**Product:** a driving base for indoor delivery robots, with its wall charging station

**Who needs it and why**
- Builders of service robots for hotels, offices and hospitals. They bolt their own shelves or cabinet on top and don't want to develop a chassis.
- Volume: 300 a year for five years.

**Carrying and driving**
- 30 kg payload at 1 m/s.
- Ramps up to 1:12; door and lift sills up to 10 mm.
- Turns on the spot within a 750 mm circle.
- Mounting deck at most 400 mm high.
- Base at most 40 kg, for two people to lift.

**Working day**
- 8 hours of deliveries, then a full charge within 12 hours. It docks by itself at a free-standing station against a wall.

**Safety**
- Sees people's legs over at least 240 degrees, and low objects ahead.
- Emergency stop on the base, and a connection for a second one on the buyer's upper body. Halts from full speed within 0.5 m.

**Must fit**
- Upper bodies fixed with M5 screws.
- Our developer kit, shipped loose on the deck: 7 inch touch screen, host board (12 V, 6 W, RS-232) and ceiling-marker camera (USB).
- 22 mm panel controls to IEC 60947-5-1.

**Surroundings and service**
- Dry indoor floors; a drink spilled on the deck must not reach the electronics.
- Wheels that only roll, and the battery, are changed without removing the upper body.

**Cost**
- Works cost €2,800 with station and kit. Tooling at most €40,000 in all.

**Our shop**
- Sheet metal, tube, machining, welding, coating, printing and electronics assembly in house. Regular suppliers for castings, forgings, extrusions, mouldings, rubber, springs, gears and circuit boards.

# The design

**What the brief asks of the machine**

My first mass estimate for the robot was 30 kg, but its parts add up to about 34 kg, so I size the drives for that. With the payload that is 64 kg. A 1:12 ramp takes 64 × 9.81 × 0.083 = 52 N, and rolling at 2 % takes 13 N, so 65 N in all.

**Turning, ramps and grip**

1. **Drive axle in the middle, a caster near each corner.** The body is 540 × 360 mm, and its corners sweep 649 mm. An axle 70 mm from the rear end would save two casters, but the front corners would then sweep about 1,010 mm.

2. **Hub motors without gearing.** Two wheels at 3 N·m on a 70 mm radius give 86 N against 65 N. At 1 m/s they turn at 136 rpm, of 270 rated. A geared motor 100 mm long would reach 19 mm into the battery tray at this track, and adds a reducer to the cost.

3. **Sprung drive wheels, rigid casters.** At the foot of a 1:12 ramp the casters lift the middle by about 8.5 mm, so fixed drive wheels would hang free. Each motor therefore sits on a trailing arm with about 15 mm of droop and 9.5 mm of rise.
   - The spring, 2.5 mm wire with 7 coils, gives 5 N/mm × 30 mm = 150 N. With the motor's weight, each tyre presses with about 120 N.
   - The pivot is 120 mm ahead of the axle and 40 mm above the floor. At friction 0.6 a tyre pulls with 90 N forward and 60 N backward.
   - A polyurethane sleeve on the spring's guide bolt bears from 7 mm of rise. I estimate 320 N on the wheel at full rise. The tyre stands 48 mm outside the arm, so the pivot bushes, 25 mm apart, take 320 × 48 / 25 = 614 N each from that twist. The arm's lever adds (320 × 120 / 78 − 320) / 2 = 86 N: 700 / (10 × 9) = 7.8 MPa, low for a polymer bush rated for about 80 MPa.
   - The motor shaft's 13 mm flats lie in a milled aluminium block under a steel cap. Two dowels keep it square to the pivot.

**A low deck over a tall battery**

4. **The battery hangs through the base plate.** A 25.6 V, 18 Ah LiFePO4 pack holds 461 Wh, or 9 hours at an estimated 50 W average. It is 167 mm tall and starts 30 mm above the floor. Standing on the plate, under the same electronics, it would raise the deck from 355 to about 428 mm. Its closed 2 mm steel tray leaves 25 mm of ground clearance.

5. **A tube frame carries the payload.** Deck rails, cross beams and posts are 20 × 20 × 2 mm tube on a 4 mm plate with two sills. With 30 kg on the front pair of threads, each rail carries 150 N and loads the front beam with 150 × 373 / 245 = 228 N, 68 mm outside its post. At the beam's screw holes that gives 228 × 68 / 377 = 41 MPa, against a yield of 235 MPa. Bars under the rails' top walls hold six M5 threads.

6. **The shell carries no payload.** It ends 0.6 mm under the deck, so 1.2 mm steel is enough. About 0.6 m² at 2 mm would add 3.8 kg, over half the margin under 40 kg. Eight M4 screws hold it from below, through 8 mm holes that allow 2 mm of welding scatter either way. Left open, the 0.6 mm seam would let a spill in, so a soft foam seal, 1 mm thick, fills it from under the deck's edge. A shell 2 mm off would miss the seal on one side, so it is lined up flush with the deck before its screws are tightened.

**Seeing past its own body**

7. **A lidar in an open slot.** Behind a window in the front it would see less than 180 degrees; on the deck it would take the buyer's space. The slot is 55 mm high and 240 mm deep, without corner pillars, and opens 272 degrees. The deck rails reach forward over it. The scan plane is 228 mm high. The slot's floor leaves 2.5 mm free round the lidar, where a splash would run in, so a foam collar under the floor closes the gap. Its hole is 2.5 mm tight on every side, and still touches if the shell sits 2 mm off.

8. **Two depth cameras.** One looks ahead through a low window for objects under the scan. One looks back and finds reflectors in the station.

**Stopping and charging**

9. **One stop loop.** The rear button and a socket for the upper body's button are in series. Opening the loop cuts the motor driver's supply, parts the motors from it and shorts their windings. This brakes without a supply, but doesn't hold the robot on a ramp.

10. **Sprung contact bars on the station.** Two copper bars, 85 mm long, tolerate sideways error. Their eight springs press with 4 N in all, and 8 N when pushed in 4 mm. At 2 % rolling resistance 6.7 N moves the empty robot, so the bars may push it back by about 1 mm but keep touching; I estimate that 8.4 N tips the station. A 1.1 kg steel ballast holds it down, and two buffers pass harder pushes to the wall.

**Where the tooling money goes**

- **Body, frame and brackets:** laser cut, folded, sawn and welded steel, since stampings or a moulded body would need tools. Electronics tray and sensor brackets are folded aluminium.
- **Station foot, housing, cap and contact carrier:** moulded ABS, which insulates the bars. The €40,000 spreads over 1,500 sets, €27 each. The housing needs draft and two slides.
- **Robot's contact block:** printed nylon, without a mould.
- **Pins, bolts and contact posts:** turned. **Axle blocks and copper bars:** milled. **Springs:** coiled. **Circuit boards:** placed and reflowed.
- **Windows, gasket, seals, collar and pads:** cut from sheet.
- **Bought:** hub motors, casters, battery, driver, lidar, cameras, computer, switches, cable gland, and the kit except its clear plate.

**Cables**

- Motor leads loop beside the arms and rise through grommets in the plate.
- The camera and contact leads come off with the shell and part at plugs inside.
- Four cables to the upper body pass an M25 gland in the hatch, each in its own hole.

**Assembly**

1. Weld and coat chassis, top frame, shell and deck; weld, ream and plate the arms.
2. Bolt on casters, drive modules and wheel guards from below.
3. Fit the battery strap, then battery, tray and driver from below, and the brake boards from above.
4. Fit the lidar on its plate from below.
5. Screw the loaded electronics tray to the posts and wire it.
6. Lower the shell, with collar, cameras and contacts fitted, over the lidar; screw it loosely from below and plug it in.
7. Add top frame and deck, line the shell up flush with the deck's edge and tighten its screws. Add the hatch, then lay the kit on top.
8. Build the station.

The power and controller boards are reached through the hatch; the brake boards lie under the electronics tray. Casters and battery come off from below.

**Check against the brief**

- **30 kg at 1 m/s:** met. Four 50 kg casters share at most 64 kg.
- **1:12 ramp:** met, 86 N against 65 N. Starting backward uphill, grip limits acceleration to about 0.85 m/s².
- **10 mm sills:** to be tested rolling forward at 0.5 m/s. Missed from rest: I estimate 5 mm forward and under 4 mm backward, because the payload rests on the casters and adds no grip. The controller backs off for a run-up, 0.5² / (2 × 1) = 0.125 m, once the rear camera shows the way clear. Astride a wide sill the wheels already across block this, so the robot sets out only when the far side is free, and if stopped there may still need a push by hand. Does the buyer accept that, as more grip needs a new suspension?
- **750 mm circle:** met, 652 mm with a caster pointing outward.
- **Deck height:** met, 355 mm.
- **40 kg:** met by estimate, about 34 kg; to be weighed with the wheel brakes in, which may add 6 kg at most.
- **8 hours:** to be tested with the wheel brakes in; 9 hours by estimate without their draw, which may not pass 461 / 8 − 50 = 7.6 W on average.
- **Charge in 12 hours:** met switched off, 18 Ah / 3 A = 6 hours. To be tested with the electronics running and the wheel brakes set, so that they draw nothing; I estimate 11 hours.
- **Docking by itself:** to be tested. The margin against tipping the station is small, 8 N against 8.4 N, so its 10 mm ballast must be made thicker; the foot has room below it.
- **240 degrees:** met, 270 from the lidar. **Low objects:** to be tested.
- **Emergency stop, and connection for a second:** met. **Halt within 0.5 m:** to be tested on a level floor, where I estimate 0.4 m. Missed going down a 1:12 ramp with the loop open: the shorted motors slow the loaded robot but don't hold it. Before release each drive wheel needs a spring-applied brake with a hand release, set whenever the loop opens or the robot stands, and the controller limits the speed downhill, to a figure set with that brake, so that the robot halts within 0.5 m there too. Only 7 mm is free between motor and arm, so a hub motor with the brake built in must still be found.
- **M5 fixing, kit connections and 22 mm controls:** met, with six threads, leads for 12 V, RS-232 and USB, and 22.3 mm panel holes.
- **Spill on the deck:** to be tested. The hatch has a gasket, the seam under the deck's edge a foam seal, and the gap round the lidar a collar. The six M5 holes lead through the rails into the body until the buyer's screws fill them, so they need plugs, which aren't in the model yet. The test comes before release.
- **Service under the upper body:** missed. Casters and battery come off with the robot on its side, which is awkward under a tall cabinet, and loaded it weighs up to 64 kg, too much for two people. Before release it needs a stand that lifts it and holds it upright while parts are changed. The model doesn't have one: its lift, its grip on the base and its footing under a tall cabinet have to be worked out, and its cost is to be added. The motors' plugs sit above the plate.
- **Cost and tooling:** not costed. Prices for materials, supplied parts, the bought units and the four station moulds, and our own shop hours, must be added up against €2,800 and €40,000 before release. Untooled steel, direct drive and bought units serve them.

Two further limits: there is no parking brake yet, so the loaded robot creeps down a 1:12 ramp at an estimated 0.25 m/s and must not be parked there before the wheel brakes are in. The empty robot's front casters lift from about 2 m/s², so the controller keeps to 1 m/s². The wheel brakes will act without it: in reverse the tyres' grip allows up to 2 × 90 / 34 = 5.3 m/s², so the brakes' torque must be limited and that stop tested empty.

design.py (build123d, millimetres) builds the pieces and their assembly, and ends with product, the parts list, where each made piece names the folder of its shop programs. Its other words: bodies: what moves as one, the first standing still; joins: how the copies of a body hold; joints: a tree, each at 0 in the pose drawn; stops: copies that meet at the end of a range; rolls: how it runs on the floor; springs: their two ends; cables: drawn only; order: each copy with the way it comes from, and how far; show: about six seconds of the product at work; along: threaded on before the wire is fixed; carries: the load of its use; yearly: how many are made in a year; spec: the ratings, loads, sizes and flows of such a product; drives: what moves each axis; tools: tool points with their payload; harnesses: wires and cables with their ends, holds and runs, cut to length. Part 1 of 4:

FILE: design.py
"""Indoor delivery robot base: two sprung hub motors, four casters, a lidar in a slot, its dock and its loose kit."""

from math import atan2, cos, degrees, hypot, asin, radians, sin, tan

from build123d import *


SIDES = (1, -1)  # right (+x), left; the nose points to -y


def corners(x, y):
    """The four points (+-x, +-y)."""
    return [(a * x, b * y) for a in SIDES for b in (-1, 1)]


def both_sides(x, ys):
    """The points (+-x, y) for each y."""
    return [(s * x, y) for s in SIDES for y in ys]


# ---------------------------------------------------------------- sizes
CLEAR = {3: 3.4, 4: 4.5, 5: 5.5, 6: 6.6, 8: 9}  # ISO 273 clearance holes
CLINCH = {4: (5.4, 7.9, 2), 6: (8.7, 11, 4)}  # self-clinching nuts: hole, body, height
CLINCH_HOLE, STANDOFF_D, STANDOFF_H, LONG_STANDOFF_H = CLINCH[4][0], 4.2, 8, 10

# Body
WIDTH, LENGTH, HEIGHT = 360, 540, 355
BASE_Z, SLOT_LOW, SLOT_HIGH, SLOT_END = 100, 205, 260, -30
SKIN, CORNER_R = 1.2, 25
LIP, LIP_TAB, TAB_L, END_LIP_L, SIDE_LIP_Y = 8, 20, 26, 180, (-205, 245)
SIDE_SCREWS = both_sides(166.5, (-138, 138))
END_SCREW_X, END_SCREW_Y = 78, 256
SHELL_HOLE, SHELL_WASHER = 8, (4.3, 14, 2)  # the welded shell's nuts may stray 2 mm any way
SHELL_SCREWS = SIDE_SCREWS + both_sides(END_SCREW_X, [-END_SCREW_Y]) + both_sides(END_SCREW_X, [END_SCREW_Y])
WINDOW_W, WINDOW_H, WINDOW_Z, PANE_T, PANE_LAP = 82, 31, 130.5, 2, 6
TARGET_Z = 194  # the rear camera is level with the dock's reflectors
LIDAR_Y, LIDAR_OPENING = -218, 65
RIB_Z, RIB_L, RIB_DEPTH, RIB_LEG = 320, 352, 20, 11

# Deck
DECK_T = 2
DECK_Z = HEIGHT - DECK_T
SHELL_TOP = DECK_Z - 0.6  # the seam keeps the payload off the shell
DECK_SEAL_T, DECK_SEAL_W = 1, 2.5  # the foam is squeezed to 0.6 in the seam, and clears the rails' round edges
HATCH_W, HATCH_L, HATCH_Y, HATCH_GAP = 292, 385, 62.5, 0.6
HATCH_SCREWS, HATCH_SCREW_HOLE, HATCH_SINK = corners(135, 183), 3.6, 5.6
HATCH_HOLES, HATCH_PORT = [(139, -157), (139, -102), (139, 25)], (127, -12)
HATCH_T, GASKET_T, GASKET_W = 1.5, 0.8, 25  # the gasket is squeezed to 0.5 when the hatch lies flush
HATCH_Z = HEIGHT - HATCH_T
CABLE_WAY, GLAND_THREAD, GLAND_BORE, GLAND_H, GLAND_SEAL_T = (58, 134), 25, 18, 23, 1  # M25 x 1.5 to IEC 62444; the bore passes the plugs
GLAND_INSERT_Z, GLAND_INSERT = 11, (20, 11)
GLAND_WAYS = dict(zip(("host supply", "stop", "host data", "marker"), zip(corners(3.5, 3.5), (4.3, 3.8, 4, 4))))  # place, cable
LEDGE_OUT, LEDGE_IN, LEDGE_T = 10, 15.5, 3
DECK_HOLE_X = 170
DECK_PIN_Y, PAYLOAD_Y, DECK_SPARE_HOLE = (-186, 235), (-143, 18, 199), (168, -114)
DECK_PIN = dict(head_d=6, head_h=7, d=4, length=0, thread=4, thread_l=9)

# Chassis and frame
PLATE_T, PLATE_W, PLATE_L = 4, 352, 528
PLATE_Z = BASE_Z - PLATE_T
TUBE, TUBE_WALL, TUBE_R = 20, 2, 3
POST_X, POST_Y, POST_CAP_T, POST_VENT = 100, (-15, 230), 6, (4, 50)  # vent: diameter, height
POSTS = both_sides(POST_X, POST_Y)
RAIL_X, RAIL_L = 168, 524
RAIL_Z = DECK_Z - TUBE / 2
BEAM_L, BEAM_Z = 2 * RAIL_X - TUBE, RAIL_Z - LEDGE_T
POST_L = BEAM_Z - TUBE / 2 - POST_CAP_T - BASE_Z
NUT_BAR, RAIL_HOLE_X = (14, RAIL_L - 10, 5), DECK_HOLE_X - RAIL_X
WEB_T, GUSSET = 3, 36
SILL_X, SILL_L, SILL_H, SILL_ARCH = POST_X + TUBE / 2, 500, 30, (26, 8)
WHEEL_NOTCH_X, WHEEL_NOTCH_L = 118, 154

# Wheel guards
GUARD_X, GUARD_L, GUARD_DEPTH, GUARD_Z, GUARD_T, GUARD_FOOT = 176, 186, 48, 30, 2, 19
GUARD_SCREWS = [(x, s * 104) for x in (-15, -39) for s in SIDES]

# Casters
CASTER_D, CASTER_W, TRAIL, FORK_W = 75, 24, 30, 39
CASTER_DROP = PLATE_Z - CASTER_D / 2
CASTER_PLATE, CASTER_HOLES = (54, 70, 2.5), corners(19, 27.5)
RACE_R = 24
CASTERS = {"front right": (145, -214, -26), "front left": (-145, -214, -26),  # x, y, swivel
           "rear right": (145, 200, 27), "rear left": (-145, 200, 27)}

# Hub motors
WHEEL_D, WHEEL_W, TRACK = 140, 44, 290
AXLE_Z = WHEEL_D / 2
SHAFT_D, SHAFT_FLATS, SHAFT_BORE, SHAFT_OUT = 15, 13, 9, 60
DRUM_R, DRUM_BORE_R, STATOR_R, STACK, SLOTS, POLES = 58, 53, 47, 22, 27, 30
HUB_BEARING_Z = (-21, 10)

# Suspension, about its pivot
# The low pivot turns a third of the tyre's force into wheel load: at friction 0.6 a tyre brakes with 60 N and pulls with 90 N.
ARM_X, ARM_REACH, PIVOT_Z = 97, 120, 40
ARM_W, ARM_T, ARM_SEAT, ARM_TAIL = 34, 3, 15, 142
ARM_LOW, AXLE_UP = ARM_SEAT - ARM_T, AXLE_Z - PIVOT_Z
PIVOT_D, BUSH_D, BUSH_L, BUSH_FLANGE, SLEEVE_D, SLEEVE_PLAY, WELD_CHAMFER = 10, 12, 10, 1, 16, 0.1, 1
BRACKET_T, BRACKET_GAP, BRACKET_Y = 4, ARM_W + 2 * BUSH_FLANGE + 0.7, (-42, 162)
BRACKET_W, BRACKET_TOP = BRACKET_GAP + 2 * BRACKET_T, PLATE_Z - PIVOT_Z
BRACKET_SEAT, EAR_R, EAR_ROOT = BRACKET_TOP - BRACKET_T, 14, (-20, 24)
BRACKET_SCREW_Y = (BRACKET_Y[0] + 10, BRACKET_Y[1] - 10)  # beyond both ends of the arm, for a key from below
BRACKET_SCREWS = both_sides(12, BRACKET_SCREW_Y)
BLOCK_W, BLOCK_L, CLAMP_PITCH, CAP_T = 21, 40, 26, 5
BLOCK_FLOOR = AXLE_UP - SHAFT_FLATS / 2 - ARM_SEAT
BLOCK_H = BLOCK_FLOOR + SHAFT_FLATS - 0.5  # the shaft stands 0.5 proud, so the cap squeezes it
CLAMP_SCREWS = [(0, s * CLAMP_PITCH / 2) for s in SIDES]
DOWEL_D, DOWEL_L, DOWELS = 4, 10, [(s * 6, s * 16) for s in SIDES]  # with the block's slot they keep the axle within 0.2 degrees of the pivot
DOWEL_PRESS, DOWEL_SLIP = DOWEL_D - 0.02, DOWEL_D + 0.08  # reamed in the block, and in the arm before it is plated
CAP_WINDOW, CAP_WINDOW_Y = (BLOCK_W + 3, 20), 9  # the cap's rear half rises into the base plate, behind the front post
SPRING_Y = 78  # 150 N here and the motor's weight press each tyre down with 120 N; with 100 N at the foot of a 5 degree ramp
SPRING = dict(wire=2.5, outer=25, active_coils=7, free_length=67, fitted_length=BRACKET_SEAT - ARM_SEAT)
# The buffer (200 N/mm) bears from 7 mm of wheel rise. At 9.5 mm a wheel carries 320 N, half the loaded robot; metal meets only at 14 mm and 700 N.
BUMP_D, BUMP_L, BUMP_SQUEEZE, REBOUND_D, REBOUND_T, RUBBER_BORE = 16, 32, 2, 18, 3, 7.8
PIVOT_PIN = dict(head_d=16, head_h=5, d=PIVOT_D - 0.05, length=BRACKET_W, thread=8, thread_l=13)
GUIDE_BOLT = dict(head_d=18, head_h=5, d=8, length=54, thread=6, thread_l=13)
GUIDE_HEAD_Z = BRACKET_SEAT - GUIDE_BOLT["length"]


def arm_angle(face_z, y, z):
    """The swing at which the arm's face at face_z meets the fixed point (y, z)."""
    return round(degrees(atan2(z, y) - asin(face_z / hypot(y, z))), 2)


BUMP = arm_angle(ARM_SEAT, SPRING_Y + BUMP_D / 2, BRACKET_SEAT - BUMP_L + BUMP_SQUEEZE)
DROOP = arm_angle(ARM_LOW, SPRING_Y + REBOUND_D / 2, GUIDE_HEAD_Z + REBOUND_T)

# Battery bay
BATTERY, BATTERY_Z, PAD_T, BAY_T = (77, 181, 167), 30, 4, 2
PAD_SQUEEZED = 0.7 * PAD_T
BAY_W, BAY_L = BATTERY[0] + 2, BATTERY[1] + 2
BAY_Z = BATTERY_Z - PAD_SQUEEZED - BAY_T
BAY_END, BAY_FLANGE, BAY_SEAM, END_PAD = BATTERY[1] / 2 + PAD_SQUEEZED, 20, 0.5, (60, 45)
BAY_SCREWS, STRAP_W, STRAP_SCREWS = corners(52, 70), 25, [(0, s * 103) for s in SIDES]
STRAP_H = BATTERY_Z + BATTERY[2] + PAD_SQUEEZED + BAY_T - BASE_Z
BATTERY_SOCKET, BATTERY_DATA, PLUG_NOTCH = (22, 95), (22, 118), (16, 31)  # the pack is let down through the plate with its plugs in
MOTOR_GROMMETS, MOTOR_GROMMET = both_sides(56, [112]), dict(hole=28, bore=8, sheet=PLATE_T)  # the hole passes the plug

# Electrics
TRAY_T, TRAY_W, TRAY_Z, TRAY_LIP, TRAY_LIP_L, TRAY_PLAY = 2, 310, 230, 22, 164, 2
TRAY_L, TRAY_Y = POST_Y[1] - POST_Y[0] - TUBE - 2 * TRAY_PLAY, sum(POST_Y) / 2
LUG_W, LUG_L = 14, 18
TRAY_SCREWS = both_sides(POST_X, (POST_Y[0] + (TUBE + LUG_L) / 2, POST_Y[1] - (TUBE + LUG_L) / 2))
TRAY_WINDOW_AT, TRAY_WINDOW = (-90, 42), (72, 48)
TRAY_GROMMETS, TRAY_GROMMET = [(30, 140), (8, 108)], dict(hole=28, bore=22, sheet=TRAY_T)
DRIVER_AT, DRIVER, DRIVER_HOLES, DRIVER_LEDGE = (0, 192), (150, 97, 31), corners(82, 30), 18
FOOT_T = 2  # the mounting feet of bought units
DRIVER_Z = PLATE_Z - FOOT_T  # its base lies under the plate, in the open air
DRIVER_PORTS, DRIVER_PORT_Y = {"right": 45, "left": -45, "right sensors": 65, "left sensors": -65, "supply": 22, "can": -15}, -36
COMPUTER_AT, COMPUTER, COMPUTER_HOLES = (-78, 152), (116, 100, 40), corners(64, 35)
COMPUTER_PORTS, COMPUTER_PORT_Z = {"lidar": -17, "camera": 5, "serial": 26, "supply": 45}, 17
UPPER_PORTS = {"host": 16, "marker": 38}  # in the computer's right side
CONTACTOR_AT, CONTACTOR, CONTACTOR_HOLES = (120, 168), (32, 32, 30), [(0, s * 22) for s in SIDES]
CONTACTOR_TABS = {"30": (0, 10), "87": (0, -10), "86": (11, 0), "85": (-11, 0)}
FUSE_AT, FUSE_HOLDER, FUSE_HOLES, FUSE_TAB_Y = (72, 168), (20, 46, 14), [(0, s * 29) for s in SIDES], 17
TAB = (6.3, 0.8, 8)  # DIN 46244 blade
POWER_AT, POWER_BOARD, POWER_HOLES = (92, 60), (100, 100), corners(45, 45)
CONTROL_AT, CONTROL_BOARD, CONTROL_HOLES = (-6, 50), (64, 80), corners(27, 35)
BRAKES_AT, BRAKE_BOARD, BRAKE_HOLES = both_sides(82, [66]), (46, 58), corners(19, 25)
PHASE_SOCKET, PHASE_PEGS = (0, 19.5), both_sides(10.87, [3])  # Mega-Fit 2x3
CLIP_H, CLIP_HOLE, CLIP_BORE, LOOM_BORE = 50, 4.8, 4.1, 8.1
CLIPS_AT = [(138, 124, TRAY_Z, 0), (34, 96, TRAY_Z, 60), (2, 150, TRAY_Z, 0), (138, 204, TRAY_Z, 0), (93, 180, TRAY_Z, 0), (64, -102, BASE_Z, -15),
            (-22, 126, BASE_Z, 0), (-58, -108, BASE_Z, 20), (-68, -8, BASE_Z, 0)]  # x, y, z, turn
LOOMS_AT = [(54, 138, TRAY_Z, 90)]
PCB_T = 1.6
BOARD_Z = TRAY_Z - TRAY_T + STANDOFF_H
STOP_AT, SWITCH_AT, SOCKET_AT, ANTENNA_AT = (-50, 302), (50, 302), (140, 302), (10, 256)  # x, z on the rear panel
PANEL_HOLE, SOCKET_HOLE, ANTENNA_HOLE = 22.3, 16.2, 6.5  # IEC 60947-5-1, GX16, SMA
PANEL_KEY = (3.2, 24.1)  # IEC 60947-5-1 keyway: width, size over the hole
STOP_DEPTH, SWITCH_DEPTH, STOP_TRAVEL = 32, 26, 4

# Sensors
LIDAR_Z, LIDAR_BASE, LIDAR_TURRET = 160, (60, 60, 44), (48, 42)
COLLAR_W, COLLAR_T, COLLAR_BORE = 85, 8, LIDAR_BASE[0] - 5  # 2.5 tight on every side: it still touches if the shell sits 2 mm off
LIDAR_HOLES, LIDAR_FEET = corners(23, 23), corners(53, 18)
CAMERA, CAMERA_HOLES, APERTURES, APERTURE_D = (68, 11, 23), both_sides(22.5, [0]), [(x, 0) for x in (-20, 0, 20)], 9
CAMERA_GAP, LIGHT_SEAL, LIGHT_SEAL_T = 2, (60, 20), 3  # the foam is squeezed by a third between camera and pane
CAMERA_OFF = PANE_T + CAMERA_GAP + CAMERA[1]
CAMERA_STUDS, STUD_HOLE = both_sides(21, [36]), 6  # x, z from the window's middle
SENSOR_BAY_Y, SENSOR_BAY, SENSOR_PLATE, SENSOR_PLATE_SCREWS = -204, (126, 96), (156, 102), corners(71, 26)

# Charging contacts
BAR_L, BAR_W, BAR_T, BAR_PITCH, BAR_Z, BAR_PROUD, BAR_TRAVEL = 85, 11, 10, 24, 130, 5, 4
BAR_THREADS, BAR_THREAD, BAR_THREAD_L, BAR_DRILL_L, BAR_EDGE = (-33, -11, 11, 33), 4, 7, 8.7, 2
BAR_ROWS = [s * BAR_PITCH / 2 for s in SIDES]
BAR_POINTS = [(x, y) for y in BAR_ROWS for x in BAR_THREADS]
PAD_W, PAD_H, PAD_R, PAD_PROUD = 98, 52, 12, 8
BAR_TERMINALS, SPACER_D = [(BAR_THREADS[3], -y) for y in BAR_ROWS], 8
BLOCK_SCREWS, BLOCK_FLANGE, BLOCK_PROUD = [(s * 57, 0) for s in SIDES], 4, 6
CARRIER_DEPTH, CARRIER_FLOOR = 27, 6
DOCK_SPRING = dict(wire=0.5, outer=8, active_coils=14, free_length=21,
                   fitted_length=CARRIER_DEPTH - CARRIER_FLOOR - BAR_T + BAR_PROUD)
# The posts go in at 0.9 N m with thread locker: 1100 N on a shoulder of 15 mm2, which carries the current. The lugs' screws take 0.5 N m.
CONTACT_POST = dict(head_d=10, head_h=3, d=6.5, length=CARRIER_DEPTH - BAR_T + BAR_PROUD, thread=BAR_THREAD, thread_l=5.9)
TERMINAL_POST = {**CONTACT_POST, "head_d": 12, "head_h": 11, "flats": (10, 7)}  # flats: across, high
TERMINAL_X, TERMINAL_THREAD_L, TERMINAL_DRILL_L, TERMINAL_WASHER = BAR_THREADS[2], 7, 8.5, (3.2, 7, 0.5)
TERMINAL_Z = -CARRIER_DEPTH - TERMINAL_POST["head_h"]

# Dock
DOCK_AT, DOCK_TURN = (184, 527), -17
DOCK_STRAIGHT, DOCK_R, DOCK_WALL, DOCK_DRAFT = 140, 39.5, 2.5, 1
FOOT_R, FOOT_H, DOCK_SEAM, DOCK_H, DOCK_PAD_T = 55, 45, 214, 227, 1.5
DOCK_WINDOW_W, DOCK_WINDOW_H = 77, 37
DOCK_SCREWS, BALLAST_T, BALLAST_R = both_sides(32, (-15, 0)), 10, 35
SPINE_Y, SPINE_W, SPINE_H, SPINE_T = 33.2, 90, 176, 1.5
REFLECTORS, CAP_SCREWS = [(x, TARGET_Z) for x in (-28, 0, 28)], both_sides(30, [DOCK_SEAM + 4.5])  # x, z
BUFFERS, BUFFER = both_sides(55, [190]), (20, 13)  # level with the foot's rim, they pass the robot's push to the wall
DOCK_BOARD, DOCK_BOARD_HOLES, DOCK_BOARD_Z = (76, 46), corners(33, 18), 34
JACK_Z, JACK_SINK, JACK_WALL = 75, 0.5, 3  # in the left end, so that the charger's plug lies along the wall
DOCK_FLOOR = FOOT_H + DOCK_WALL


def dock_r(z):
    """Half the depth of the dock's drafted housing at height z."""
    return DOCK_R + (z - FOOT_H) * tan(radians(DOCK_DRAFT))


# Loose kit on the deck: x, y, turn
KIT_PLATE_AT, KIT_PLATE = (32, 19, -1), (222, 230)
SCREEN_AT, SCREEN, SCREEN_VIEW = (36, -37, -1), (193, 110, 5), (157, 87)
HOST_AT, HOST, HOST_Z = (16, 91, -1), (152, 78), 10
KEY_BOARD_AT, KEY_BOARD = (118, 127, 6), (32, 34)
MARKER_AT, MARKER, MARKER_SLOPE = (-36, 210, 1), (82, 82, 49), 16
ROLL_AT, ROLL_D, ROLL_L = (7, 151, 3.6), 23, 302
AERIAL_AT, AERIAL_L = (-98, 100, 45), 46
HANK_AT, HANK, HANK_PITCH = (103, 186, 25), (27, 21), 5.5  # the coil of spare cable: half its length and height
STOP_SOCKET_AT, STOP_SOCKET = (137, 226, -15), (13, 12, 8)


# ---------------------------------------------------------------- sketches
LOW = (Align.CENTER, Align.CENTER, Align.MIN)
HIGH = (Align.CENTER, Align.CENTER, Align.MAX)
CUT = Mode.SUBTRACT


def level(z):
    """The plane (x, y) at z; it extrudes up."""
    return Plane.XY.offset(z)


def front(y):
    """The plane (x, z) at y; it extrudes toward -y."""
    return Plane.XZ.offset(-y)


def side(x):
    """The plane (y, z) at x; it extrudes toward +x."""
    return Plane.YZ.offset(x)


def discs(plane, d, at=((0, 0),)):
    with BuildSketch(plane) as s:
        with Locations(*at):
            Circle(d / 2)
    return s.sketch


def rects(plane, w, h, at=((0, 0),), r=0):
    with BuildSketch(plane) as s:
        with Locations(*at):
            RectangleRounded(w, h, r) if r else Rectangle(w, h)
    return s.sketch


def slots(plane, length, w, at=((0, 0),), turn=0):
    with BuildSketch(plane) as s:
        with Locations(*at):
            SlotOverall(length, w, rotation=turn)
    return s.sketch


def hexagons(plane, flats, at=((0, 0),)):
    with BuildSketch(plane) as s:
        with Locations(*at):
            RegularPolygon(flats / 2, 6, major_radius=False)
    return s.sketch


def outline(plane, points):
    """A polygon; a third number rounds that corner."""
    flat = [p[:2] for p in points]
    if sum(a[0] * b[1] - b[0] * a[1] for a, b in zip(flat, flat[1:] + flat[:1])) < 0:
        flat.reverse()
    with BuildSketch(plane) as s:
        Polygon(*flat, align=None)
        for x, y, r in (p for p in points if len(p) == 3):
            fillet(s.vertices().sort_by_distance((x, y, 0))[0], r)
    return s.sketch


def folded(plane, points, t, r=None):
    """The section of a sheet with square bends of inner radius r; the metal lies left of the line through points."""
    r = r or t
    ways = [(Vector(b) - Vector(a)).normalized() for a, b in zip(points, points[1:])]
    near, far = [], []
    for (x, y), a, b in zip(points, ways[:1] + ways, ways + ways[-1:]):
        turn = a.cross(b).Z
        way = a + b if turn else a
        radii = ((r + t,), (r,)) if turn > 0 else ((r,), (r + t,)) if turn else ((), ())
        near.append((x, y, *radii[0]))
        far.append((x - way.Y * t, y + way.X * t, *radii[1]))
    return outline(plane, near + far[::-1])


def hat(plane, half, height, foot, t):
    """A top-hat section, standing on its two feet."""
    return folded(plane, [(half + foot, t), (half, t), (half, height), (-half, height), (-half, t), (-half - foot, t)], t)


def dock_plan(z, r):
    return slots(level(z), DOCK_STRAIGHT + 2 * r, 2 * r)


def shifted(points, by):
    return [(x + by[0], y + by[1]) for x, y in points]


CASTER_BOLTS = [p for c in CASTERS.values() for p in shifted(CASTER_HOLES, c)]
BRACKET_BOLTS = [p for s in SIDES for p in shifted(BRACKET_SCREWS, (s * ARM_X, -ARM_REACH))]
GUARD_BOLTS = [(s * (GUARD_X + x), y) for s in SIDES for x, y in GUARD_SCREWS]
SENSOR_BOLTS = shifted(LIDAR_FEET, (0, LIDAR_Y))
SENSOR_TAPS, SENSOR_PLATE_BOLTS = shifted(SENSOR_BOLTS, (0, -SENSOR_BAY_Y)), shifted(SENSOR_PLATE_SCREWS, (0, SENSOR_BAY_Y))
DRIVER_BOLTS = shifted(DRIVER_HOLES, DRIVER_AT)
UNIT_BOLTS = shifted(COMPUTER_HOLES, COMPUTER_AT) + shifted(CONTACTOR_HOLES, CONTACTOR_AT) + shifted(FUSE_HOLES, FUSE_AT)
CLIP_HOLES = {z: [clip[:2] for clip in CLIPS_AT + LOOMS_AT if clip[2] == z] for z in (BASE_Z, TRAY_Z)}
BRAKE_BOLTS = [p for place in BRAKES_AT for p in shifted(BRAKE_HOLES, place)]
BOARD_BOLTS = shifted(POWER_HOLES, POWER_AT) + shifted(CONTROL_HOLES, CONTROL_AT)


# ---------------------------------------------------------------- shell and deck
def make_shell_wrap():
    """Both side walls and the lower front in one blank, with lips folded under for the base plate."""
    w, l, edge = WIDTH / 2, LENGTH / 2, 2 * SKIN
    low, high, top = SLOT_LOW - BASE_Z, SLOT_HIGH - BASE_Z, SHELL_TOP - BASE_Z
    with BuildPart() as p:
        extrude(folded(level(edge), [(-w, l), (-w, -l), (w, -l), (w, l)], SKIN, CORNER_R - SKIN), low - edge)
        for x in (-w, w - SKIN):
            extrude(outline(side(x), [(SLOT_END, low), (l, low), (l, top), (-l, top), (-l, high), (SLOT_END, high)]), SKIN)
        for line in ([(w - LIP, 0), (w, 0), (w, LIP)], [(-w, LIP), (-w, 0), (LIP - w, 0)]):
            extrude(folded(front(SIDE_LIP_Y[1]), line, SKIN), SIDE_LIP_Y[1] - SIDE_LIP_Y[0])
        tabs = [((w - (LIP + LIP_TAB) / 2) * x / abs(x), y) for x, y in SIDE_SCREWS]
        extrude(rects(level(0), LIP_TAB - LIP, TAB_L, tabs), SKIN)
        extrude(folded(side(-END_LIP_L / 2), [(-l, LIP), (-l, 0), (LIP_TAB - l, 0)], SKIN), END_LIP_L)
        extrude(discs(level(0), CLINCH_HOLE, SHELL_SCREWS[:6]), SKIN, mode=CUT)
        extrude(rects(front(SKIN - l), WINDOW_W, WINDOW_H, [(0, WINDOW_Z - BASE_Z)], 1), SKIN, mode=CUT)
    return p.part


def make_nose():
    """The upper front and the slot's ceiling; origin under the middle of its front edge."""
    inner, depth = WIDTH - 2 * SKIN, LENGTH / 2 + SLOT_END + SKIN
    with BuildPart() as p:
        extrude(folded(side(-inner / 2), [(0, SHELL_TOP - SLOT_HIGH), (0, 0), (depth, 0)], SKIN), inner)
    return p.part


def make_slot_floor():
    """The slot's floor and back wall; origin where they meet."""
    w, nose, r = WIDTH / 2 - SKIN, SKIN - LENGTH / 2 - SLOT_END, CORNER_R - SKIN
    height = SLOT_HIGH - SLOT_LOW
    with BuildPart() as p:
        extrude(folded(side(-w), [(nose, -SKIN), (SKIN, -SKIN), (SKIN, height)], SKIN), 2 * w)
        extrude(outline(level(-SKIN), [(-w, SKIN), (-w, nose, r), (w, nose, r), (w, SKIN)]), height + SKIN, mode=Mode.INTERSECT)
        extrude(rects(level(-SKIN), LIDAR_OPENING, LIDAR_OPENING, [(0, LIDAR_Y - SLOT_END)], 5), SKIN, mode=CUT)
    return p.part


def make_rear_panel():
    """Carries stop button, switch, socket, antenna, window and contacts; origin under its outer face"""
    edge, top, inside = 2 * SKIN, SHELL_TOP - BASE_Z, Plane.XZ.shift_origin((0, 0, -BASE_Z))
    with BuildPart() as p:
        extrude(rects(front(0), WIDTH - 2 * SKIN, top - edge, [(0, (top + edge) / 2)]), SKIN)
        extrude(folded(side(-END_LIP_L / 2), [(-LIP_TAB, 0), (0, 0), (0, LIP)], SKIN), END_LIP_L)
        extrude(discs(level(0), CLINCH_HOLE, shifted(SHELL_SCREWS[6:], (0, -LENGTH / 2))), SKIN, mode=CUT)
        for d, at in ((PANEL_HOLE, [STOP_AT, SWITCH_AT]), (SOCKET_HOLE, [SOCKET_AT]), (ANTENNA_HOLE, [ANTENNA_AT]),
                      (CLINCH_HOLE, shifted(BLOCK_SCREWS, (0, BAR_Z)))):
            extrude(discs(inside, d, at), SKIN, mode=CUT)
        extrude(rects(inside, PANEL_KEY[0], 4, shifted([SWITCH_AT], (0, PANEL_KEY[1] - PANEL_HOLE / 2 - 2))), SKIN, mode=CUT)
        extrude(rects(inside, BAR_L + 1.6, BAR_PITCH + BAR_W + 3.6, [(0, BAR_Z)], 4), SKIN, mode=CUT)
        extrude(rects(inside, WINDOW_W, WINDOW_H, [(0, TARGET_Z)], 1), SKIN, mode=CUT)
    return p.part


def make_shell_rib():
    """Backs the free upper edge of the nose, and of the rear panel over the stop button"""
    with BuildPart() as p:
        extrude(folded(side(0), [(0, RIB_LEG), (0, 0), (RIB_DEPTH, 0)], SKIN), RIB_L / 2, both=True)
    return p.part


def make_deck():
    with BuildPart() as p:
        extrude(rects(level(0), WIDTH, LENGTH, r=1), DECK_T)
        extrude(rects(level(0), HATCH_W + 2 * HATCH_GAP, HATCH_L + 2 * HATCH_GAP, [(0, HATCH_Y)], 1.5), DECK_T, mode=CUT)
        with Locations(*both_sides(DECK_HOLE_X, DECK_PIN_Y)):
            Hole(CLEAR[4] / 2)
        with Locations(*both_sides(DECK_HOLE_X, PAYLOAD_Y)):
            Hole(CLEAR[5] / 2)
        with Locations(DECK_SPARE_HOLE):
            Hole(CLEAR[3] / 2)
    return p.part


def make_hatch_ledge():
    """A frame spot-welded under the deck, on which the hatch lies flush"""
    with BuildPart() as p:
        extrude(rects(level(0), HATCH_W + 2 * LEDGE_OUT, HATCH_L + 2 * LEDGE_OUT, r=4), LEDGE_T)
        extrude(rects(level(0), HATCH_W - 2 * LEDGE_IN, HATCH_L - 2 * LEDGE_IN, r=15), LEDGE_T, mode=CUT)
        with Locations(*HATCH_SCREWS, *HATCH_HOLES):
            Hole(3 / 2)
    return p.part


def make_hatch():
    with BuildPart() as p:
        extrude(rects(level(0), HATCH_W, HATCH_L, r=1), HATCH_T)
        with Locations(*[(x, y, HATCH_T) for x, y in HATCH_SCREWS]):
            CounterSinkHole(HATCH_SCREW_HOLE / 2, HATCH_SINK / 2, counter_sink_angle=90)
        with Locations(*HATCH_HOLES):
            Hole(CLEAR[3] / 2)
        with Locations(HATCH_PORT):
            Hole(CLEAR[5] / 2)
        with Locations(CABLE_WAY):
            Hole((GLAND_THREAD + 0.4) / 2)
    return p.part


def make_hatch_gasket():
    """Closed-cell foam, stuck under the hatch: it keeps spills out of the seam and shuts the spare holes from below"""
    with BuildPart() as p:
        extrude(rects(level(0), HATCH_W, HATCH_L, r=1), GASKET_T)
        extrude(rects(level(0), HATCH_W - 2 * GASKET_W, HATCH_L - 2 * GASKET_W, r=10), GASKET_T, mode=CUT)
        with Locations(*HATCH_SCREWS):
            Hole(HATCH_SCREW_HOLE / 2)
    return p.part


def make_deck_seal():
    """Soft closed-cell foam, stuck under the deck's edge: it keeps spills out of the seam over the shell"""
    with BuildPart() as p:
        extrude(rects(level(0), WIDTH, LENGTH, r=1), DECK_SEAL_T)
        extrude(rects(level(0), WIDTH - 2 * DECK_SEAL_W, LENGTH - 2 * DECK_SEAL_W), DECK_SEAL_T, mode=CUT)
    return p.part


def make_lidar_collar():
    """Soft closed-cell foam, stuck under the slot's floor: it closes round the lidar as the shell is lowered"""
    with BuildPart() as p:
        extrude(rects(level(0), COLLAR_W, COLLAR_W, r=5), COLLAR_T)
        extrude(rects(level(0), COLLAR_BORE, COLLAR_BORE, r=2.5), COLLAR_T, mode=CUT)
    return p.part


def make_camera_window():
    """Black acrylic that passes infrared, bonded behind its opening."""
    with BuildPart() as p:
        extrude(rects(level(0), WINDOW_W + 2 * PANE_LAP, WINDOW_H + 2 * PANE_LAP, r=2), PANE_T)
    return p.part


def make_light_seal():
    """Black foam, stuck on a depth camera: no light passes from its emitter to its lenses behind the pane"""
    with BuildPart() as p:
        extrude(slots(level(0), *LIGHT_SEAL), LIGHT_SEAL_T)
        with Locations(*APERTURES):
            Hole(APERTURE_D / 2 + CAMERA_GAP)
    return p.part


def make_wheel_guard():
    """Origin at the top of its outer face."""
    l, t, drop, foot_w = GUARD_L / 2, GUARD_T, PLATE_Z - GUARD_Z, GUARD_DEPTH - 6
    with BuildPart() as p:
        extrude(folded(level(-drop), [(-GUARD_DEPTH, -l), (0, -l), (0, l), (-GUARD_DEPTH, l)], t), drop - 2 * t)
        for line in ([(l + GUARD_FOOT, 0), (l - t, 0), (l - t, -10)], [(t - l, -10), (t - l, 0), (-l - GUARD_FOOT, 0)]):
            extrude(folded(side(-GUARD_DEPTH), line, t), foot_w)
        with Locations(*GUARD_SCREWS):
            Hole(CLEAR[4] / 2)
    return p.part


# ---------------------------------------------------------------- chassis and frame
PLATE_M4 = GUARD_BOLTS + BAY_SCREWS + STRAP_SCREWS + SENSOR_PLATE_BOLTS + DRIVER_BOLTS


def make_base_plate():
    """Casters, drive modules, battery, motor driver and lidar all come off from below."""
    w, l = PLATE_W / 2, PLATE_L / 2
    with BuildPart() as p:
        extrude(outline(level(0), [(-w, -l, CORNER_R), (w, -l, CORNER_R), (w, l, 4), (-w, l, 4)]), PLATE_T)
        extrude(rects(level(0), PLATE_W - 2 * WHEEL_NOTCH_X, WHEEL_NOTCH_L, both_sides(w, [0]), 4), PLATE_T, mode=CUT)
        extrude(rects(level(0), BAY_W + 1, BAY_L + 1, r=2), PLATE_T, mode=CUT)
        for w, l, at in ((PLUG_NOTCH[0], 2 * PLUG_NOTCH[1], (BATTERY_SOCKET[0], BAY_L / 2)), (DRIVER[0] + 2, DRIVER[1] + 2, DRIVER_AT),
                         (*SENSOR_BAY, (0, SENSOR_BAY_Y))):
            extrude(rects(level(0), w, l, [at], 2), PLATE_T, mode=CUT)
        extrude(rects(level(0), *CAP_WINDOW, both_sides(ARM_X, [CAP_WINDOW_Y]), 1.5), PLATE_T, mode=CUT)
        for d, at in ((CLINCH[6][0], BRACKET_BOLTS + CASTER_BOLTS), (SHELL_HOLE, SHELL_SCREWS), (4, PLATE_M4), (STANDOFF_D, BRAKE_BOLTS),
                      (CLIP_HOLE, CLIP_HOLES[BASE_Z]), (18, both_sides(ARM_X, [SPRING_Y - ARM_REACH])), (MOTOR_GROMMET["hole"], MOTOR_GROMMETS)):
            extrude(discs(level(0), d, at), PLATE_T, mode=CUT)
    return p.part


def make_sill():
    """Stands on the base plate beside the posts, and carries them to the casters; it arches over the suspension's nuts."""
    w, h = SILL_ARCH
    with BuildPart() as p:
        l = SILL_L / 2
        extrude(outline(level(0), [(-l, 0), (l, 0), (l, SILL_H, 5), (-l, SILL_H, 5)]), WEB_T)
        extrude(rects(level(0), w, 2 * h, [(y - ARM_REACH, 0) for y in BRACKET_SCREW_Y], 5), WEB_T, mode=CUT)
    return p.part


def make_sensor_plate():
    """Carries the lidar, and shuts the opening in the base plate through which it and the front camera are reached."""
    with BuildPart() as p:
        extrude(rects(level(0), *SENSOR_PLATE), PLATE_T)
        chamfer(p.edges().filter_by(Axis.Z), 14)
        with Locations(*SENSOR_PLATE_SCREWS):
            Hole(CLEAR[4] / 2)
        with Locations(*SENSOR_TAPS):
            Hole(4 / 2)
    return p.part


def tube_section(plane):
    with BuildSketch(plane) as s:
        RectangleRounded(TUBE, TUBE, TUBE_R)
        RectangleRounded(TUBE - 2 * TUBE_WALL, TUBE - 2 * TUBE_WALL, TUBE_R - TUBE_WALL, mode=CUT)
    return s.sketch


BEAM_ACCESS = 12


def make_post():
    with BuildPart() as p:
        extrude(tube_section(level(0)), POST_L)
        extrude(discs(front(0), POST_VENT[0], [(0, POST_VENT[1])]), TUBE, mode=CUT)
    return p.part


def make_tray_lug():
    """Welded to a post from below; the electronics tray is screwed down on it."""
    with BuildPart() as p:
        extrude(rects(level(0), LUG_W, LUG_L), PLATE_T)
        Hole(4 / 2)
    return p.part


def make_post_cap():
    with BuildPart() as p:
        extrude(rects(level(0), TUBE, TUBE, r=TUBE_R), POST_CAP_T)
        Hole(6 / 2)
    return p.part


def make_deck_rail():
    """Reaches forward over the slot; drilled right through, it serves either side."""
    with BuildPart() as p:
        extrude(tube_section(front(0)), RAIL_L / 2, both=True)
        for d, ys in ((4, DECK_PIN_Y), (5, PAYLOAD_Y)):
            extrude(discs(level(0), CLEAR[d], [(RAIL_HOLE_X, y) for y in ys]), TUBE, both=True, mode=CUT)
    return p.part


def make_nut_bar():
    """Welded at both ends under the rail's top wall; it holds the deck pins (M4) and the payload (M5)."""
    with BuildPart() as p:
        Box(*NUT_BAR)
        for d, ys in ((4, DECK_PIN_Y), (5, PAYLOAD_Y)):
            with Locations(*[(RAIL_HOLE_X, y) for y in ys]):
                Hole(d / 2)
    return p.part


def make_cross_beam():
    """Its bolts sit inside, on the lower wall."""
    with BuildPart() as p:
        extrude(tube_section(side(0)), BEAM_L / 2, both=True)
        extrude(discs(level(0), BEAM_ACCESS, both_sides(POST_X, [0])), TUBE, mode=CUT)
        extrude(discs(level(0), CLEAR[6], both_sides(POST_X, [0])), -TUBE, mode=CUT)
    return p.part


def make_gusset():
    """Its inner corner is cut off for the weld between rail and beam."""
    with BuildPart() as p:
        extrude(outline(level(0), [(5, 0), (GUSSET, 0), (GUSSET, 4), (4, GUSSET), (0, GUSSET), (0, 5)]), WEB_T)
    return p.part


def make_battery_tray():
    """A closed box under the base plate; its end walls lap the edges of the sides, which take a knock."""
    t, w, l, top = BAY_T, BAY_W / 2 + BAY_T, BAY_END + BAY_T, PLATE_Z - BAY_Z - BAY_T
    relief, end_h = 2.5 * t, top + t - 1
    with BuildPart() as p:
        line = [(-w - BAY_FLANGE, top), (-w, top), (-w, 0), (w, 0), (w, top), (w + BAY_FLANGE, top)]
        extrude(folded(front(0), line, t), BAY_END - BAY_SEAM, both=True)
        extrude(rects(level(0), 2 * w, 2 * relief, [(0, s * l) for s in SIDES]), relief, mode=CUT)
        extrude(folded(side(0), [(-l, end_h), (-l, 0), (l, 0), (l, end_h)], t), w - relief, both=True)
        extrude(rects(level(relief), 2 * w, t, [(0, s * (l - t / 2)) for s in SIDES]), end_h - relief)
        extrude(discs(level(top), CLEAR[4], BAY_SCREWS), t, mode=CUT)
    return p.part


def make_battery_strap():
    with BuildPart() as p:
        extrude(hat(side(0), BAY_L / 2 + BAY_T, STRAP_H, 18, BAY_T), STRAP_W / 2, both=True)
        with Locations(*STRAP_SCREWS):
            Hole(CLEAR[4] / 2)
    return p.part


def make_battery_pad():
    with BuildPart() as p:
        extrude(rects(level(0), STRAP_W, 160, r=2), PAD_T)
    return p.part


def make_end_pad():
    """Between the pack and an end wall of its tray."""
    with BuildPart() as p:
        extrude(rects(level(0), *END_PAD, r=2), PAD_T)
    return p.part


def make_electronics_tray():
    """Lies on the posts' lugs, with wide holes for the welded frame's scatter; origin in the middle of its top face."""
    w, l, under = TRAY_W / 2, TRAY_L / 2, Plane((0, -TRAY_Y, -TRAY_T))
    with BuildPart() as p:
        extrude(folded(front(0), [(w, -TRAY_LIP), (w, 0), (-w, 0), (-w, -TRAY_LIP)], TRAY_T), l, both=True)
        extrude(rects(level(0), TRAY_LIP_L + 2 * TRAY_T, 6 * TRAY_T, [(0, l), (0, -l)]), -TRAY_T, mode=CUT)
        extrude(folded(side(0), [(l, -TRAY_LIP), (l, 0), (-l, 0), (-l, -TRAY_LIP)], TRAY_T), TRAY_LIP_L / 2, both=True)
        extrude(rects(under, *TRAY_WINDOW, [TRAY_WINDOW_AT], 10), TRAY_T, mode=CUT)
        for d, at in ((TRAY_GROMMET["hole"], TRAY_GROMMETS), (CLINCH_HOLE, UNIT_BOLTS), (STANDOFF_D, BOARD_BOLTS),
                      (CLIP_HOLE, CLIP_HOLES[TRAY_Z]), (CLEAR[5], TRAY_SCREWS)):
            extrude(discs(under, d, at), TRAY_T, mode=CUT)
    return p.part


def make_lidar_bracket():
    with BuildPart() as p:
        extrude(hat(front(0), 42, LIDAR_Z - PLATE_Z, 19, TRAY_T), 29, both=True)
        with Locations(*LIDAR_HOLES):
            Hole(CLEAR[3] / 2)
        extrude(slots(level(0), 7, CLEAR[4], LIDAR_FEET, 90), TRAY_T, mode=CUT)
    return p.part


def make_camera_bracket():
    """Hangs a depth camera from two studs over its window, within the width of the shell's lip; origin on the wall, in the window's middle."""
    step, top = WINDOW_H / 2 + PANE_LAP + 2.5, CAMERA_STUDS[0][1] + 9
    with BuildPart() as p:
        extrude(folded(side(0), [(0, top), (0, step), (CAMERA_OFF, step), (CAMERA_OFF, -9)], TRAY_T), 30, both=True)
        extrude(discs(front(0), STUD_HOLE, CAMERA_STUDS), -TRAY_T, mode=CUT)
        extrude(discs(front(CAMERA_OFF), CLEAR[3], CAMERA_HOLES), -TRAY_T, mode=CUT)
    return p.part


# ---------------------------------------------------------------- suspension
def make_suspension_bracket():
    """A plate that carries the two ears, with a land for their welds, and seats the spring; origin on the pivot."""
    w, land, (y0, y1), (a, b) = BRACKET_W / 2, 6, BRACKET_Y, EAR_ROOT
    with BuildPart() as p:
        half = [(w, y0, 4), (w, a - 2 * land), (w + land, a - land), (w + land, b + land), (w, b + 2 * land), (w, y1, 4)]
        extrude(outline(level(BRACKET_SEAT), half + [(-x, *rest) for x, *rest in half[::-1]]), BRACKET_T)
        extrude(rects(level(BRACKET_SEAT), BLOCK_W + 5, BLOCK_L + 8, [(0, ARM_REACH - 4)], 3), BRACKET_T, mode=CUT)
        with Locations(*BRACKET_SCREWS):
            Hole(CLEAR[6] / 2)
        with Locations((0, SPRING_Y)):
            Hole(6.2 / 2)
    return p.part


def make_pivot_ear():
    """Welded under the bracket, then reamed in line with its mate; origin on the pivot."""
    with BuildPart() as p:
        extrude(outline(level(0), [(-EAR_R, -EAR_R, 10), (EAR_R, -EAR_R, 10), *[(y, BRACKET_SEAT) for y in EAR_ROOT[::-1]]]), BRACKET_T)
        Hole(PIVOT_D / 2)
    return p.part


def make_swing_arm():
    """A channel, open below, with spring and axle block on its back; origin on the pivot."""
    w, nose, low, tail = ARM_W / 2, -EAR_R, -EAR_R, -4
    with BuildPart() as p:
        extrude(folded(front(ARM_TAIL), [(w, low), (w, ARM_SEAT), (-w, ARM_SEAT), (-w, low)], ARM_T), ARM_TAIL - nose)
        extrude(outline(side(0), [(20, low), (ARM_TAIL, low), (ARM_TAIL, tail)]), w, both=True, mode=CUT)
        extrude(discs(side(0), SLEEVE_D), w, both=True, mode=CUT)
        with Locations(*shifted(CLAMP_SCREWS, (0, ARM_REACH))):
            Hole(CLEAR[5] / 2)
        with Locations(*shifted(DOWELS, (0, ARM_REACH))):
            Hole(DOWEL_SLIP / 2)
        extrude(slots(level(ARM_LOW), 13, 9.6, [(0, SPRING_Y)], 90), ARM_T, mode=CUT)
    return p.part


def make_pivot_sleeve():
    """Welded through the arm in its chamfers and dressed flush, then reamed 12 H7 for the bushes."""
    with BuildPart() as p:
        Cylinder((SLEEVE_D - SLEEVE_PLAY) / 2, ARM_W)
        chamfer(p.edges().filter_by(GeomType.CIRCLE), WELD_CHAMFER)
        Hole(BUSH_D / 2)
    return p.part


def make_pivot_bush():
    with BuildPart() as p:
        Cylinder(9, BUSH_FLANGE, align=LOW)
        Cylinder((BUSH_D + 0.08) / 2, BUSH_L - BUSH_FLANGE, align=HIGH)  # over size for an H7 bore
        Hole(PIVOT_D / 2)
    return p.part


AXLE_SLOT = SHAFT_D + 0.04


def make_axle_block():
    """Its slot takes the motor shaft's lower flat; two dowels set it square on the arm."""
    with BuildPart() as p:
        Box(BLOCK_W, BLOCK_L, BLOCK_H, align=LOW)
        with Locations((0, 0, BLOCK_FLOOR)):
            Box(BLOCK_W, AXLE_SLOT, BLOCK_H, align=LOW, mode=CUT)
        chamfer(p.edges().filter_by(Axis.X).group_by(Axis.Z)[-1].sort_by(Axis.Y)[1:3], 0.5)
        with Locations(*CLAMP_SCREWS):
            Hole(CLEAR[5] / 2)
        with Locations(*DOWELS):
            Hole(DOWEL_PRESS / 2)
    return p.part


def make_axle_cap():
    """With its two screws at 2.5 N m it holds 28 N m on the shaft's flats."""
    with BuildPart() as p:
        extrude(rects(level(0), BLOCK_W, BLOCK_L, r=2), CAP_T)
        with Locations(*CLAMP_SCREWS):
            Hole(5 / 2)
    return p.part


PITCH = {3: 0.5, 4: 0.7, 5: 0.8, 6: 1, 8: 1.25}
RELIEF = {3: (2.2, 1.5), 4: (2.9, 1.5), 6: (4.4, 2), 8: (6, 2)}  # DIN 76 thread relief: diameter, width
DRIVE_SLOT = {3: (1, 1.2), 4: (1, 1.5), 6: (2, 2.5), 8: (2, 2.5)}  # width, depth
TIP_CHAMFER = {3: 0.4, 4: 0.5, 6: 0.7, 8: 0.9}
EDGE = 0.3


def shoulder_screw(head_d, head_h, d, length, thread, thread_l, flats=None):
    """A head with a slot or two spanner flats on z = 0, then shoulder, relief and thread downward."""
    (neck, relief), tip, c = RELIEF[thread], -length - thread_l, TIP_CHAMFER[thread]
    shoulder = [(d / 2, 0), (d / 2, EDGE - length), (d / 2 - EDGE, -length)] if length else []
    with BuildPart() as p:
        revolve(outline(Plane.XZ, [(0, head_h), (head_d / 2 - EDGE, head_h), (head_d / 2, head_h - EDGE), (head_d / 2, 0), *shoulder,
                                   (neck / 2, -length), (neck / 2, -length - relief), (thread / 2, -length - relief),
                                   (thread / 2, tip + c), (thread / 2 - c, tip), (0, tip)]), Axis.Z)
        if flats:
            extrude(rects(level(head_h), head_d, head_d, [(0, s * (flats[0] + head_d) / 2) for s in SIDES]), -flats[1], mode=CUT)
        else:
            with Locations((0, 0, head_h)):
                Box(head_d, *DRIVE_SLOT[thread], align=HIGH, mode=CUT)
    return p.part


def make_pivot_pin():
    return shoulder_screw(**PIVOT_PIN)


def make_guide_bolt():
    return shoulder_screw(**GUIDE_BOLT)


def make_deck_pin():
    """Holds the deck to its rail, and locates the upper body."""
    return shoulder_screw(**DECK_PIN)


def make_contact_post():
    return shoulder_screw(**CONTACT_POST)


def make_terminal_post():
    """A contact post whose long head takes the screw of a ring lug, and a spanner to hold against it."""
    top = level(TERMINAL_POST["head_h"])
    with BuildPart() as p:
        add(shoulder_screw(**TERMINAL_POST))
        extrude(discs(top, 3 - PITCH[3]), -TERMINAL_DRILL_L, mode=CUT)
        extrude(discs(top, 3), -TERMINAL_THREAD_L, mode=CUT)
    return p.part


def make_ring(bore, outer, length):
    with BuildPart() as p:
        Cylinder(outer / 2, length, align=LOW)
        Hole(bore / 2)
    return p.part


def make_suspension_spring():
    return make_ring(SPRING["outer"] - 2 * SPRING["wire"], SPRING["outer"], SPRING["fitted_length"])


def make_contact_spring():
    return make_ring(DOCK_SPRING["outer"] - 2 * DOCK_SPRING["wire"], DOCK_SPRING["outer"], DOCK_SPRING["fitted_length"])


# ---------------------------------------------------------------- circuit boards
BOARD_R, BOARD_HOLE = 3, 3.2


def bare_board(size, holes):
    with BuildPart() as p:
        extrude(rects(level(0), *size, r=BOARD_R), PCB_T)
        with Locations(*holes):
            Hole(BOARD_HOLE / 2)
    return p.part


def make_power_board():
    return bare_board(POWER_BOARD, POWER_HOLES)


def make_controller_board():
    return bare_board(CONTROL_BOARD, CONTROL_HOLES)


def make_brake_board():
    with BuildPart() as p:
        add(bare_board(BRAKE_BOARD, BRAKE_HOLES))
        with Locations(*shifted(PHASE_PEGS, PHASE_SOCKET)):
            Hole(3 / 2)
    return p.part


def make_dock_board():
    return bare_board(DOCK_BOARD, DOCK_BOARD_HOLES)


# ---------------------------------------------------------------- charging contacts and dock
def make_contact_bar():
    """The same bar serves robot and dock; its back lies on z = 0."""
    with BuildPart() as p:
        extrude(slots(level(0), BAR_L, BAR_W), BAR_T)
        fillet(p.edges().group_by(Axis.Z)[-1], BAR_EDGE)
        extrude(discs(level(0), BAR_THREAD - PITCH[BAR_THREAD], [(x, 0) for x in BAR_THREADS]), BAR_DRILL_L, mode=CUT)
        extrude(discs(level(0), BAR_THREAD, [(x, 0) for x in BAR_THREADS]), BAR_THREAD_L, mode=CUT)
    return p.part


BLOCK_SEAT, BLOCK_BACK = 1, 2

def make_contact_block():
    """Insulates the robot's bars from the rear panel, whose outer face is z = 0"""
    with BuildPart() as p:
        extrude(rects(level(0), 2 * BLOCK_SCREWS[0][0] + 14, PAD_H - 6, r=6), BLOCK_FLANGE)
        extrude(rects(level(0), PAD_W, PAD_H - 6, r=6), BLOCK_PROUD)
        extrude(rects(level(0), BAR_L + 1, BAR_PITCH + BAR_W + 3, r=4), -BLOCK_BACK)
        chamfer(p.edges().group_by(Axis.Z)[0], 0.5)
        extrude(slots(level(BLOCK_SEAT), BAR_L + 0.6, BAR_W + 0.6, [(0, y) for y in BAR_ROWS]), BLOCK_PROUD, mode=CUT)
        with Locations(*BAR_POINTS):
            Hole(CLEAR[BAR_THREAD] / 2)
        with Locations(*BAR_TERMINALS):
            Hole(SPACER_D / 2 + 0.25)  # the cable lugs are clamped on metal
        with Locations(*BLOCK_SCREWS):
            Hole(CLEAR[4] / 2)
    return p.part


TROUGH_L, TROUGH_W, POST_GUIDE = BAR_L + 5, BAR_W + 5, CONTACT_POST["d"] + 0.4


def post_guides():
    with BuildPart() as p:
        extrude(discs(level(CARRIER_FLOOR - CARRIER_DEPTH), POST_GUIDE, BAR_POINTS), -CARRIER_FLOOR, taper=0.7)
    return p.part


def make_dock_carrier():
    """The raised pad whose two troughs guide the dock's sprung bars; its face is z = 0."""
    rows, pocket, t = [(0, y) for y in BAR_ROWS], BAR_T - BAR_PROUD + BAR_TRAVEL, 2
    seat = CARRIER_DEPTH - CARRIER_FLOOR
    with BuildPart() as p:
        extrude(rects(level(-PAD_PROUD), PAD_W, PAD_H, r=PAD_R), PAD_PROUD, taper=1)
        fillet(p.edges().group_by(Axis.Z)[-1], 2.5)
        extrude(rects(level(-PAD_PROUD), PAD_W - 2 * t, PAD_H - 2 * t, r=PAD_R - t), PAD_PROUD - t, taper=1, mode=CUT)
        extrude(slots(level(-t), TROUGH_L, TROUGH_W, rows), -pocket, taper=1)
        extrude(discs(level(-t - pocket), DOCK_SPRING["outer"] + 5, BAR_POINTS), pocket - seat, taper=1)
        extrude(discs(level(-t - seat), POST_GUIDE + 3.8, BAR_POINTS), t - CARRIER_FLOOR, taper=1)
        extrude(slots(level(0), BAR_L + 1, BAR_W + 1, rows), -pocket, taper=1, mode=CUT)
        extrude(discs(level(-pocket), DOCK_SPRING["outer"] + 1.2, BAR_POINTS), pocket - seat, taper=1, mode=CUT)
        add(post_guides(), mode=CUT)
    return p.part


def make_dock_foot():
    """A flared skirt under a flat top; origin on the floor."""
    t, half = DOCK_WALL, DOCK_STRAIGHT / 2
    with BuildSketch(side(half)) as section:
        with BuildLine():
            Polyline((DOCK_R + 0.6, FOOT_H), (0, FOOT_H), (0, FOOT_H - t), (DOCK_R + 0.7 - t, FOOT_H - t))
            RadiusArc((DOCK_R + 0.7 - t, FOOT_H - t), (FOOT_R - 0.3 - t, 6), -65)
            Polyline((FOOT_R - 0.3 - t, 6), (FOOT_R - t, DOCK_PAD_T), (FOOT_R, DOCK_PAD_T), (FOOT_R - 0.3, 7))
            RadiusArc((FOOT_R - 0.3, 7), (DOCK_R + 0.6, FOOT_H), 63)
        make_face()
    with BuildPart() as p:
        extrude(section.sketch, DOCK_STRAIGHT, dir=(-1, 0, 0))
        revolve(section.sketch, Axis((half, 0, 0), (0, 0, -1)), 180)
        add(p.part, rotation=(0, 0, 180))
        with Locations(*DOCK_SCREWS):
            Hole(CLEAR[4] / 2)
    return p.part


JACK_SEAT = Location((JACK_SINK - DOCK_STRAIGHT / 2 - dock_r(JACK_Z), 0, JACK_Z - FOOT_H), (0, -90 - DOCK_DRAFT, 0))


def housing_body(inset=0):
    """The housing's drafted outside or, with the wall as inset, the room inside it, which leaves a flat for the jack's nut."""
    with BuildPart() as p:
        extrude(dock_plan(inset, dock_r(FOOT_H + inset) - inset), DOCK_SEAM - FOOT_H - inset, taper=-DOCK_DRAFT)
        if inset:
            fillet(p.edges().group_by(Axis.Z)[0], 0.8)
            extrude(rects(Plane(JACK_SEAT), 50, 30, [(-15, 0)]), -JACK_WALL, mode=CUT)
    return p.part


def housing_openings():
    """Prisms through the front wall for window and carrier, and through the left end for the jack and its spot face."""
    with BuildPart() as ahead:
        extrude(rects(front(-30), DOCK_WINDOW_W, DOCK_WINDOW_H, [(0, DOCK_SEAM - FOOT_H - DOCK_WINDOW_H / 2)]), 60)
        extrude(rects(front(-30), TROUGH_L + 0.4, BAR_PITCH + TROUGH_W + 0.4, [(0, BAR_Z - FOOT_H)], TROUGH_W / 2), 60)
    with BuildPart() as beside:
        extrude(discs(Plane(JACK_SEAT), 8.2), -2 * JACK_WALL)
        extrude(discs(Plane(JACK_SEAT), 11), JACK_WALL)
    return ahead.part, beside.part


def make_dock_housing():
    with BuildPart() as p:
        add(housing_body())
        add(housing_body(DOCK_WALL), mode=CUT)
        add(housing_openings(), mode=CUT)
        with Locations(*DOCK_SCREWS):
            Hole(CLEAR[4] / 2)
    return p.part


def cap_moulding():
    """Race-track grooves and a dimple on top; four ribs find the housing's mouth."""
    r, h, t, groove, deep = dock_r(DOCK_SEAM), DOCK_H - DOCK_SEAM, DOCK_WALL, 2, 0.8
    with BuildPart() as p:
        extrude(dock_plan(0, r), h, taper=1.5)
        fillet(p.edges().group_by(Axis.Z)[-1], 2)
        extrude(dock_plan(0, r - t), h - t, taper=1.5, mode=CUT)
        for length, w, at in ((208, 68, [(0, 0)]), (188, 54, [(0, 0)]), (166, 40, [(0, 0)]), (52, 25, both_sides(46.5, [0]))):
            with BuildSketch(level(h)):
                with Locations(*at):
                    SlotOverall(length, w)
                    SlotOverall(length - 2 * groove, w - 2 * groove, mode=CUT)
            extrude(amount=-deep, mode=CUT)
        extrude(discs(level(h), 8), -deep, mode=CUT)
        extrude(rects(level(h - t), 2, 6, corners(60, r - t - 2)), t - h, taper=0.6)
        extrude(rects(level(0), 1.6, 4, corners(60, r - t - 2.3)), -2.5)
    return p.part


def make_dock_cap():
    """Two screws from behind hold it to the spine, so that the board can be reached"""
    with BuildPart() as p:
        add(cap_moulding())
        extrude(discs(front(30), CLEAR[3], shifted(CAP_SCREWS, (0, -DOCK_SEAM))), -30, mode=CUT)
    return p.part


def make_wall_buffer():
    d, h = BUFFER
    with BuildPart() as p:
        Cone(0.42 * d, d / 2, h, align=HIGH)
    return p.part


def make_dock_window():
    with BuildPart() as p:
        extrude(rects(level(0), DOCK_WINDOW_W + 2 * PANE_LAP, DOCK_WINDOW_H + PANE_LAP, r=1), PANE_T)
    return p.part


def make_dock_ballast():
    with BuildPart() as p:
        extrude(dock_plan(0, BALLAST_R), BALLAST_T)
        with Locations(*DOCK_SCREWS):
            Hole(4 / 2)
    return p.part


def make_dock_pad():
    with BuildPart() as p:
        extrude(dock_plan(0, FOOT_R - 0.3), DOCK_PAD_T)
        extrude(dock_plan(0, FOOT_R - 8), DOCK_PAD_T, mode=CUT)
    return p.part


def make_dock_spine():
    """Carries the dock's board and cap"""
    with BuildPart() as p:
        extrude(folded(side(0), [(-22, 0), (SPINE_Y, 0), (SPINE_Y, SPINE_H)], SPINE_T), SPINE_W / 2, both=True)
        with Locations(*DOCK_SCREWS):
            Hole(CLEAR[4] / 2)
        extrude(discs(front(SPINE_Y), STANDOFF_D, shifted(DOCK_BOARD_HOLES, (0, DOCK_BOARD_Z)) + shifted(CAP_SCREWS, (0, -DOCK_FLOOR))), SPINE_T, mode=CUT)
    return p.part


def make_reflector():
    """Stuck face first on the back of the dock's window, where the robot's rear camera finds it"""
    with BuildPart() as p:
        Box(16, 30, 0.4, align=LOW)
    return p.part
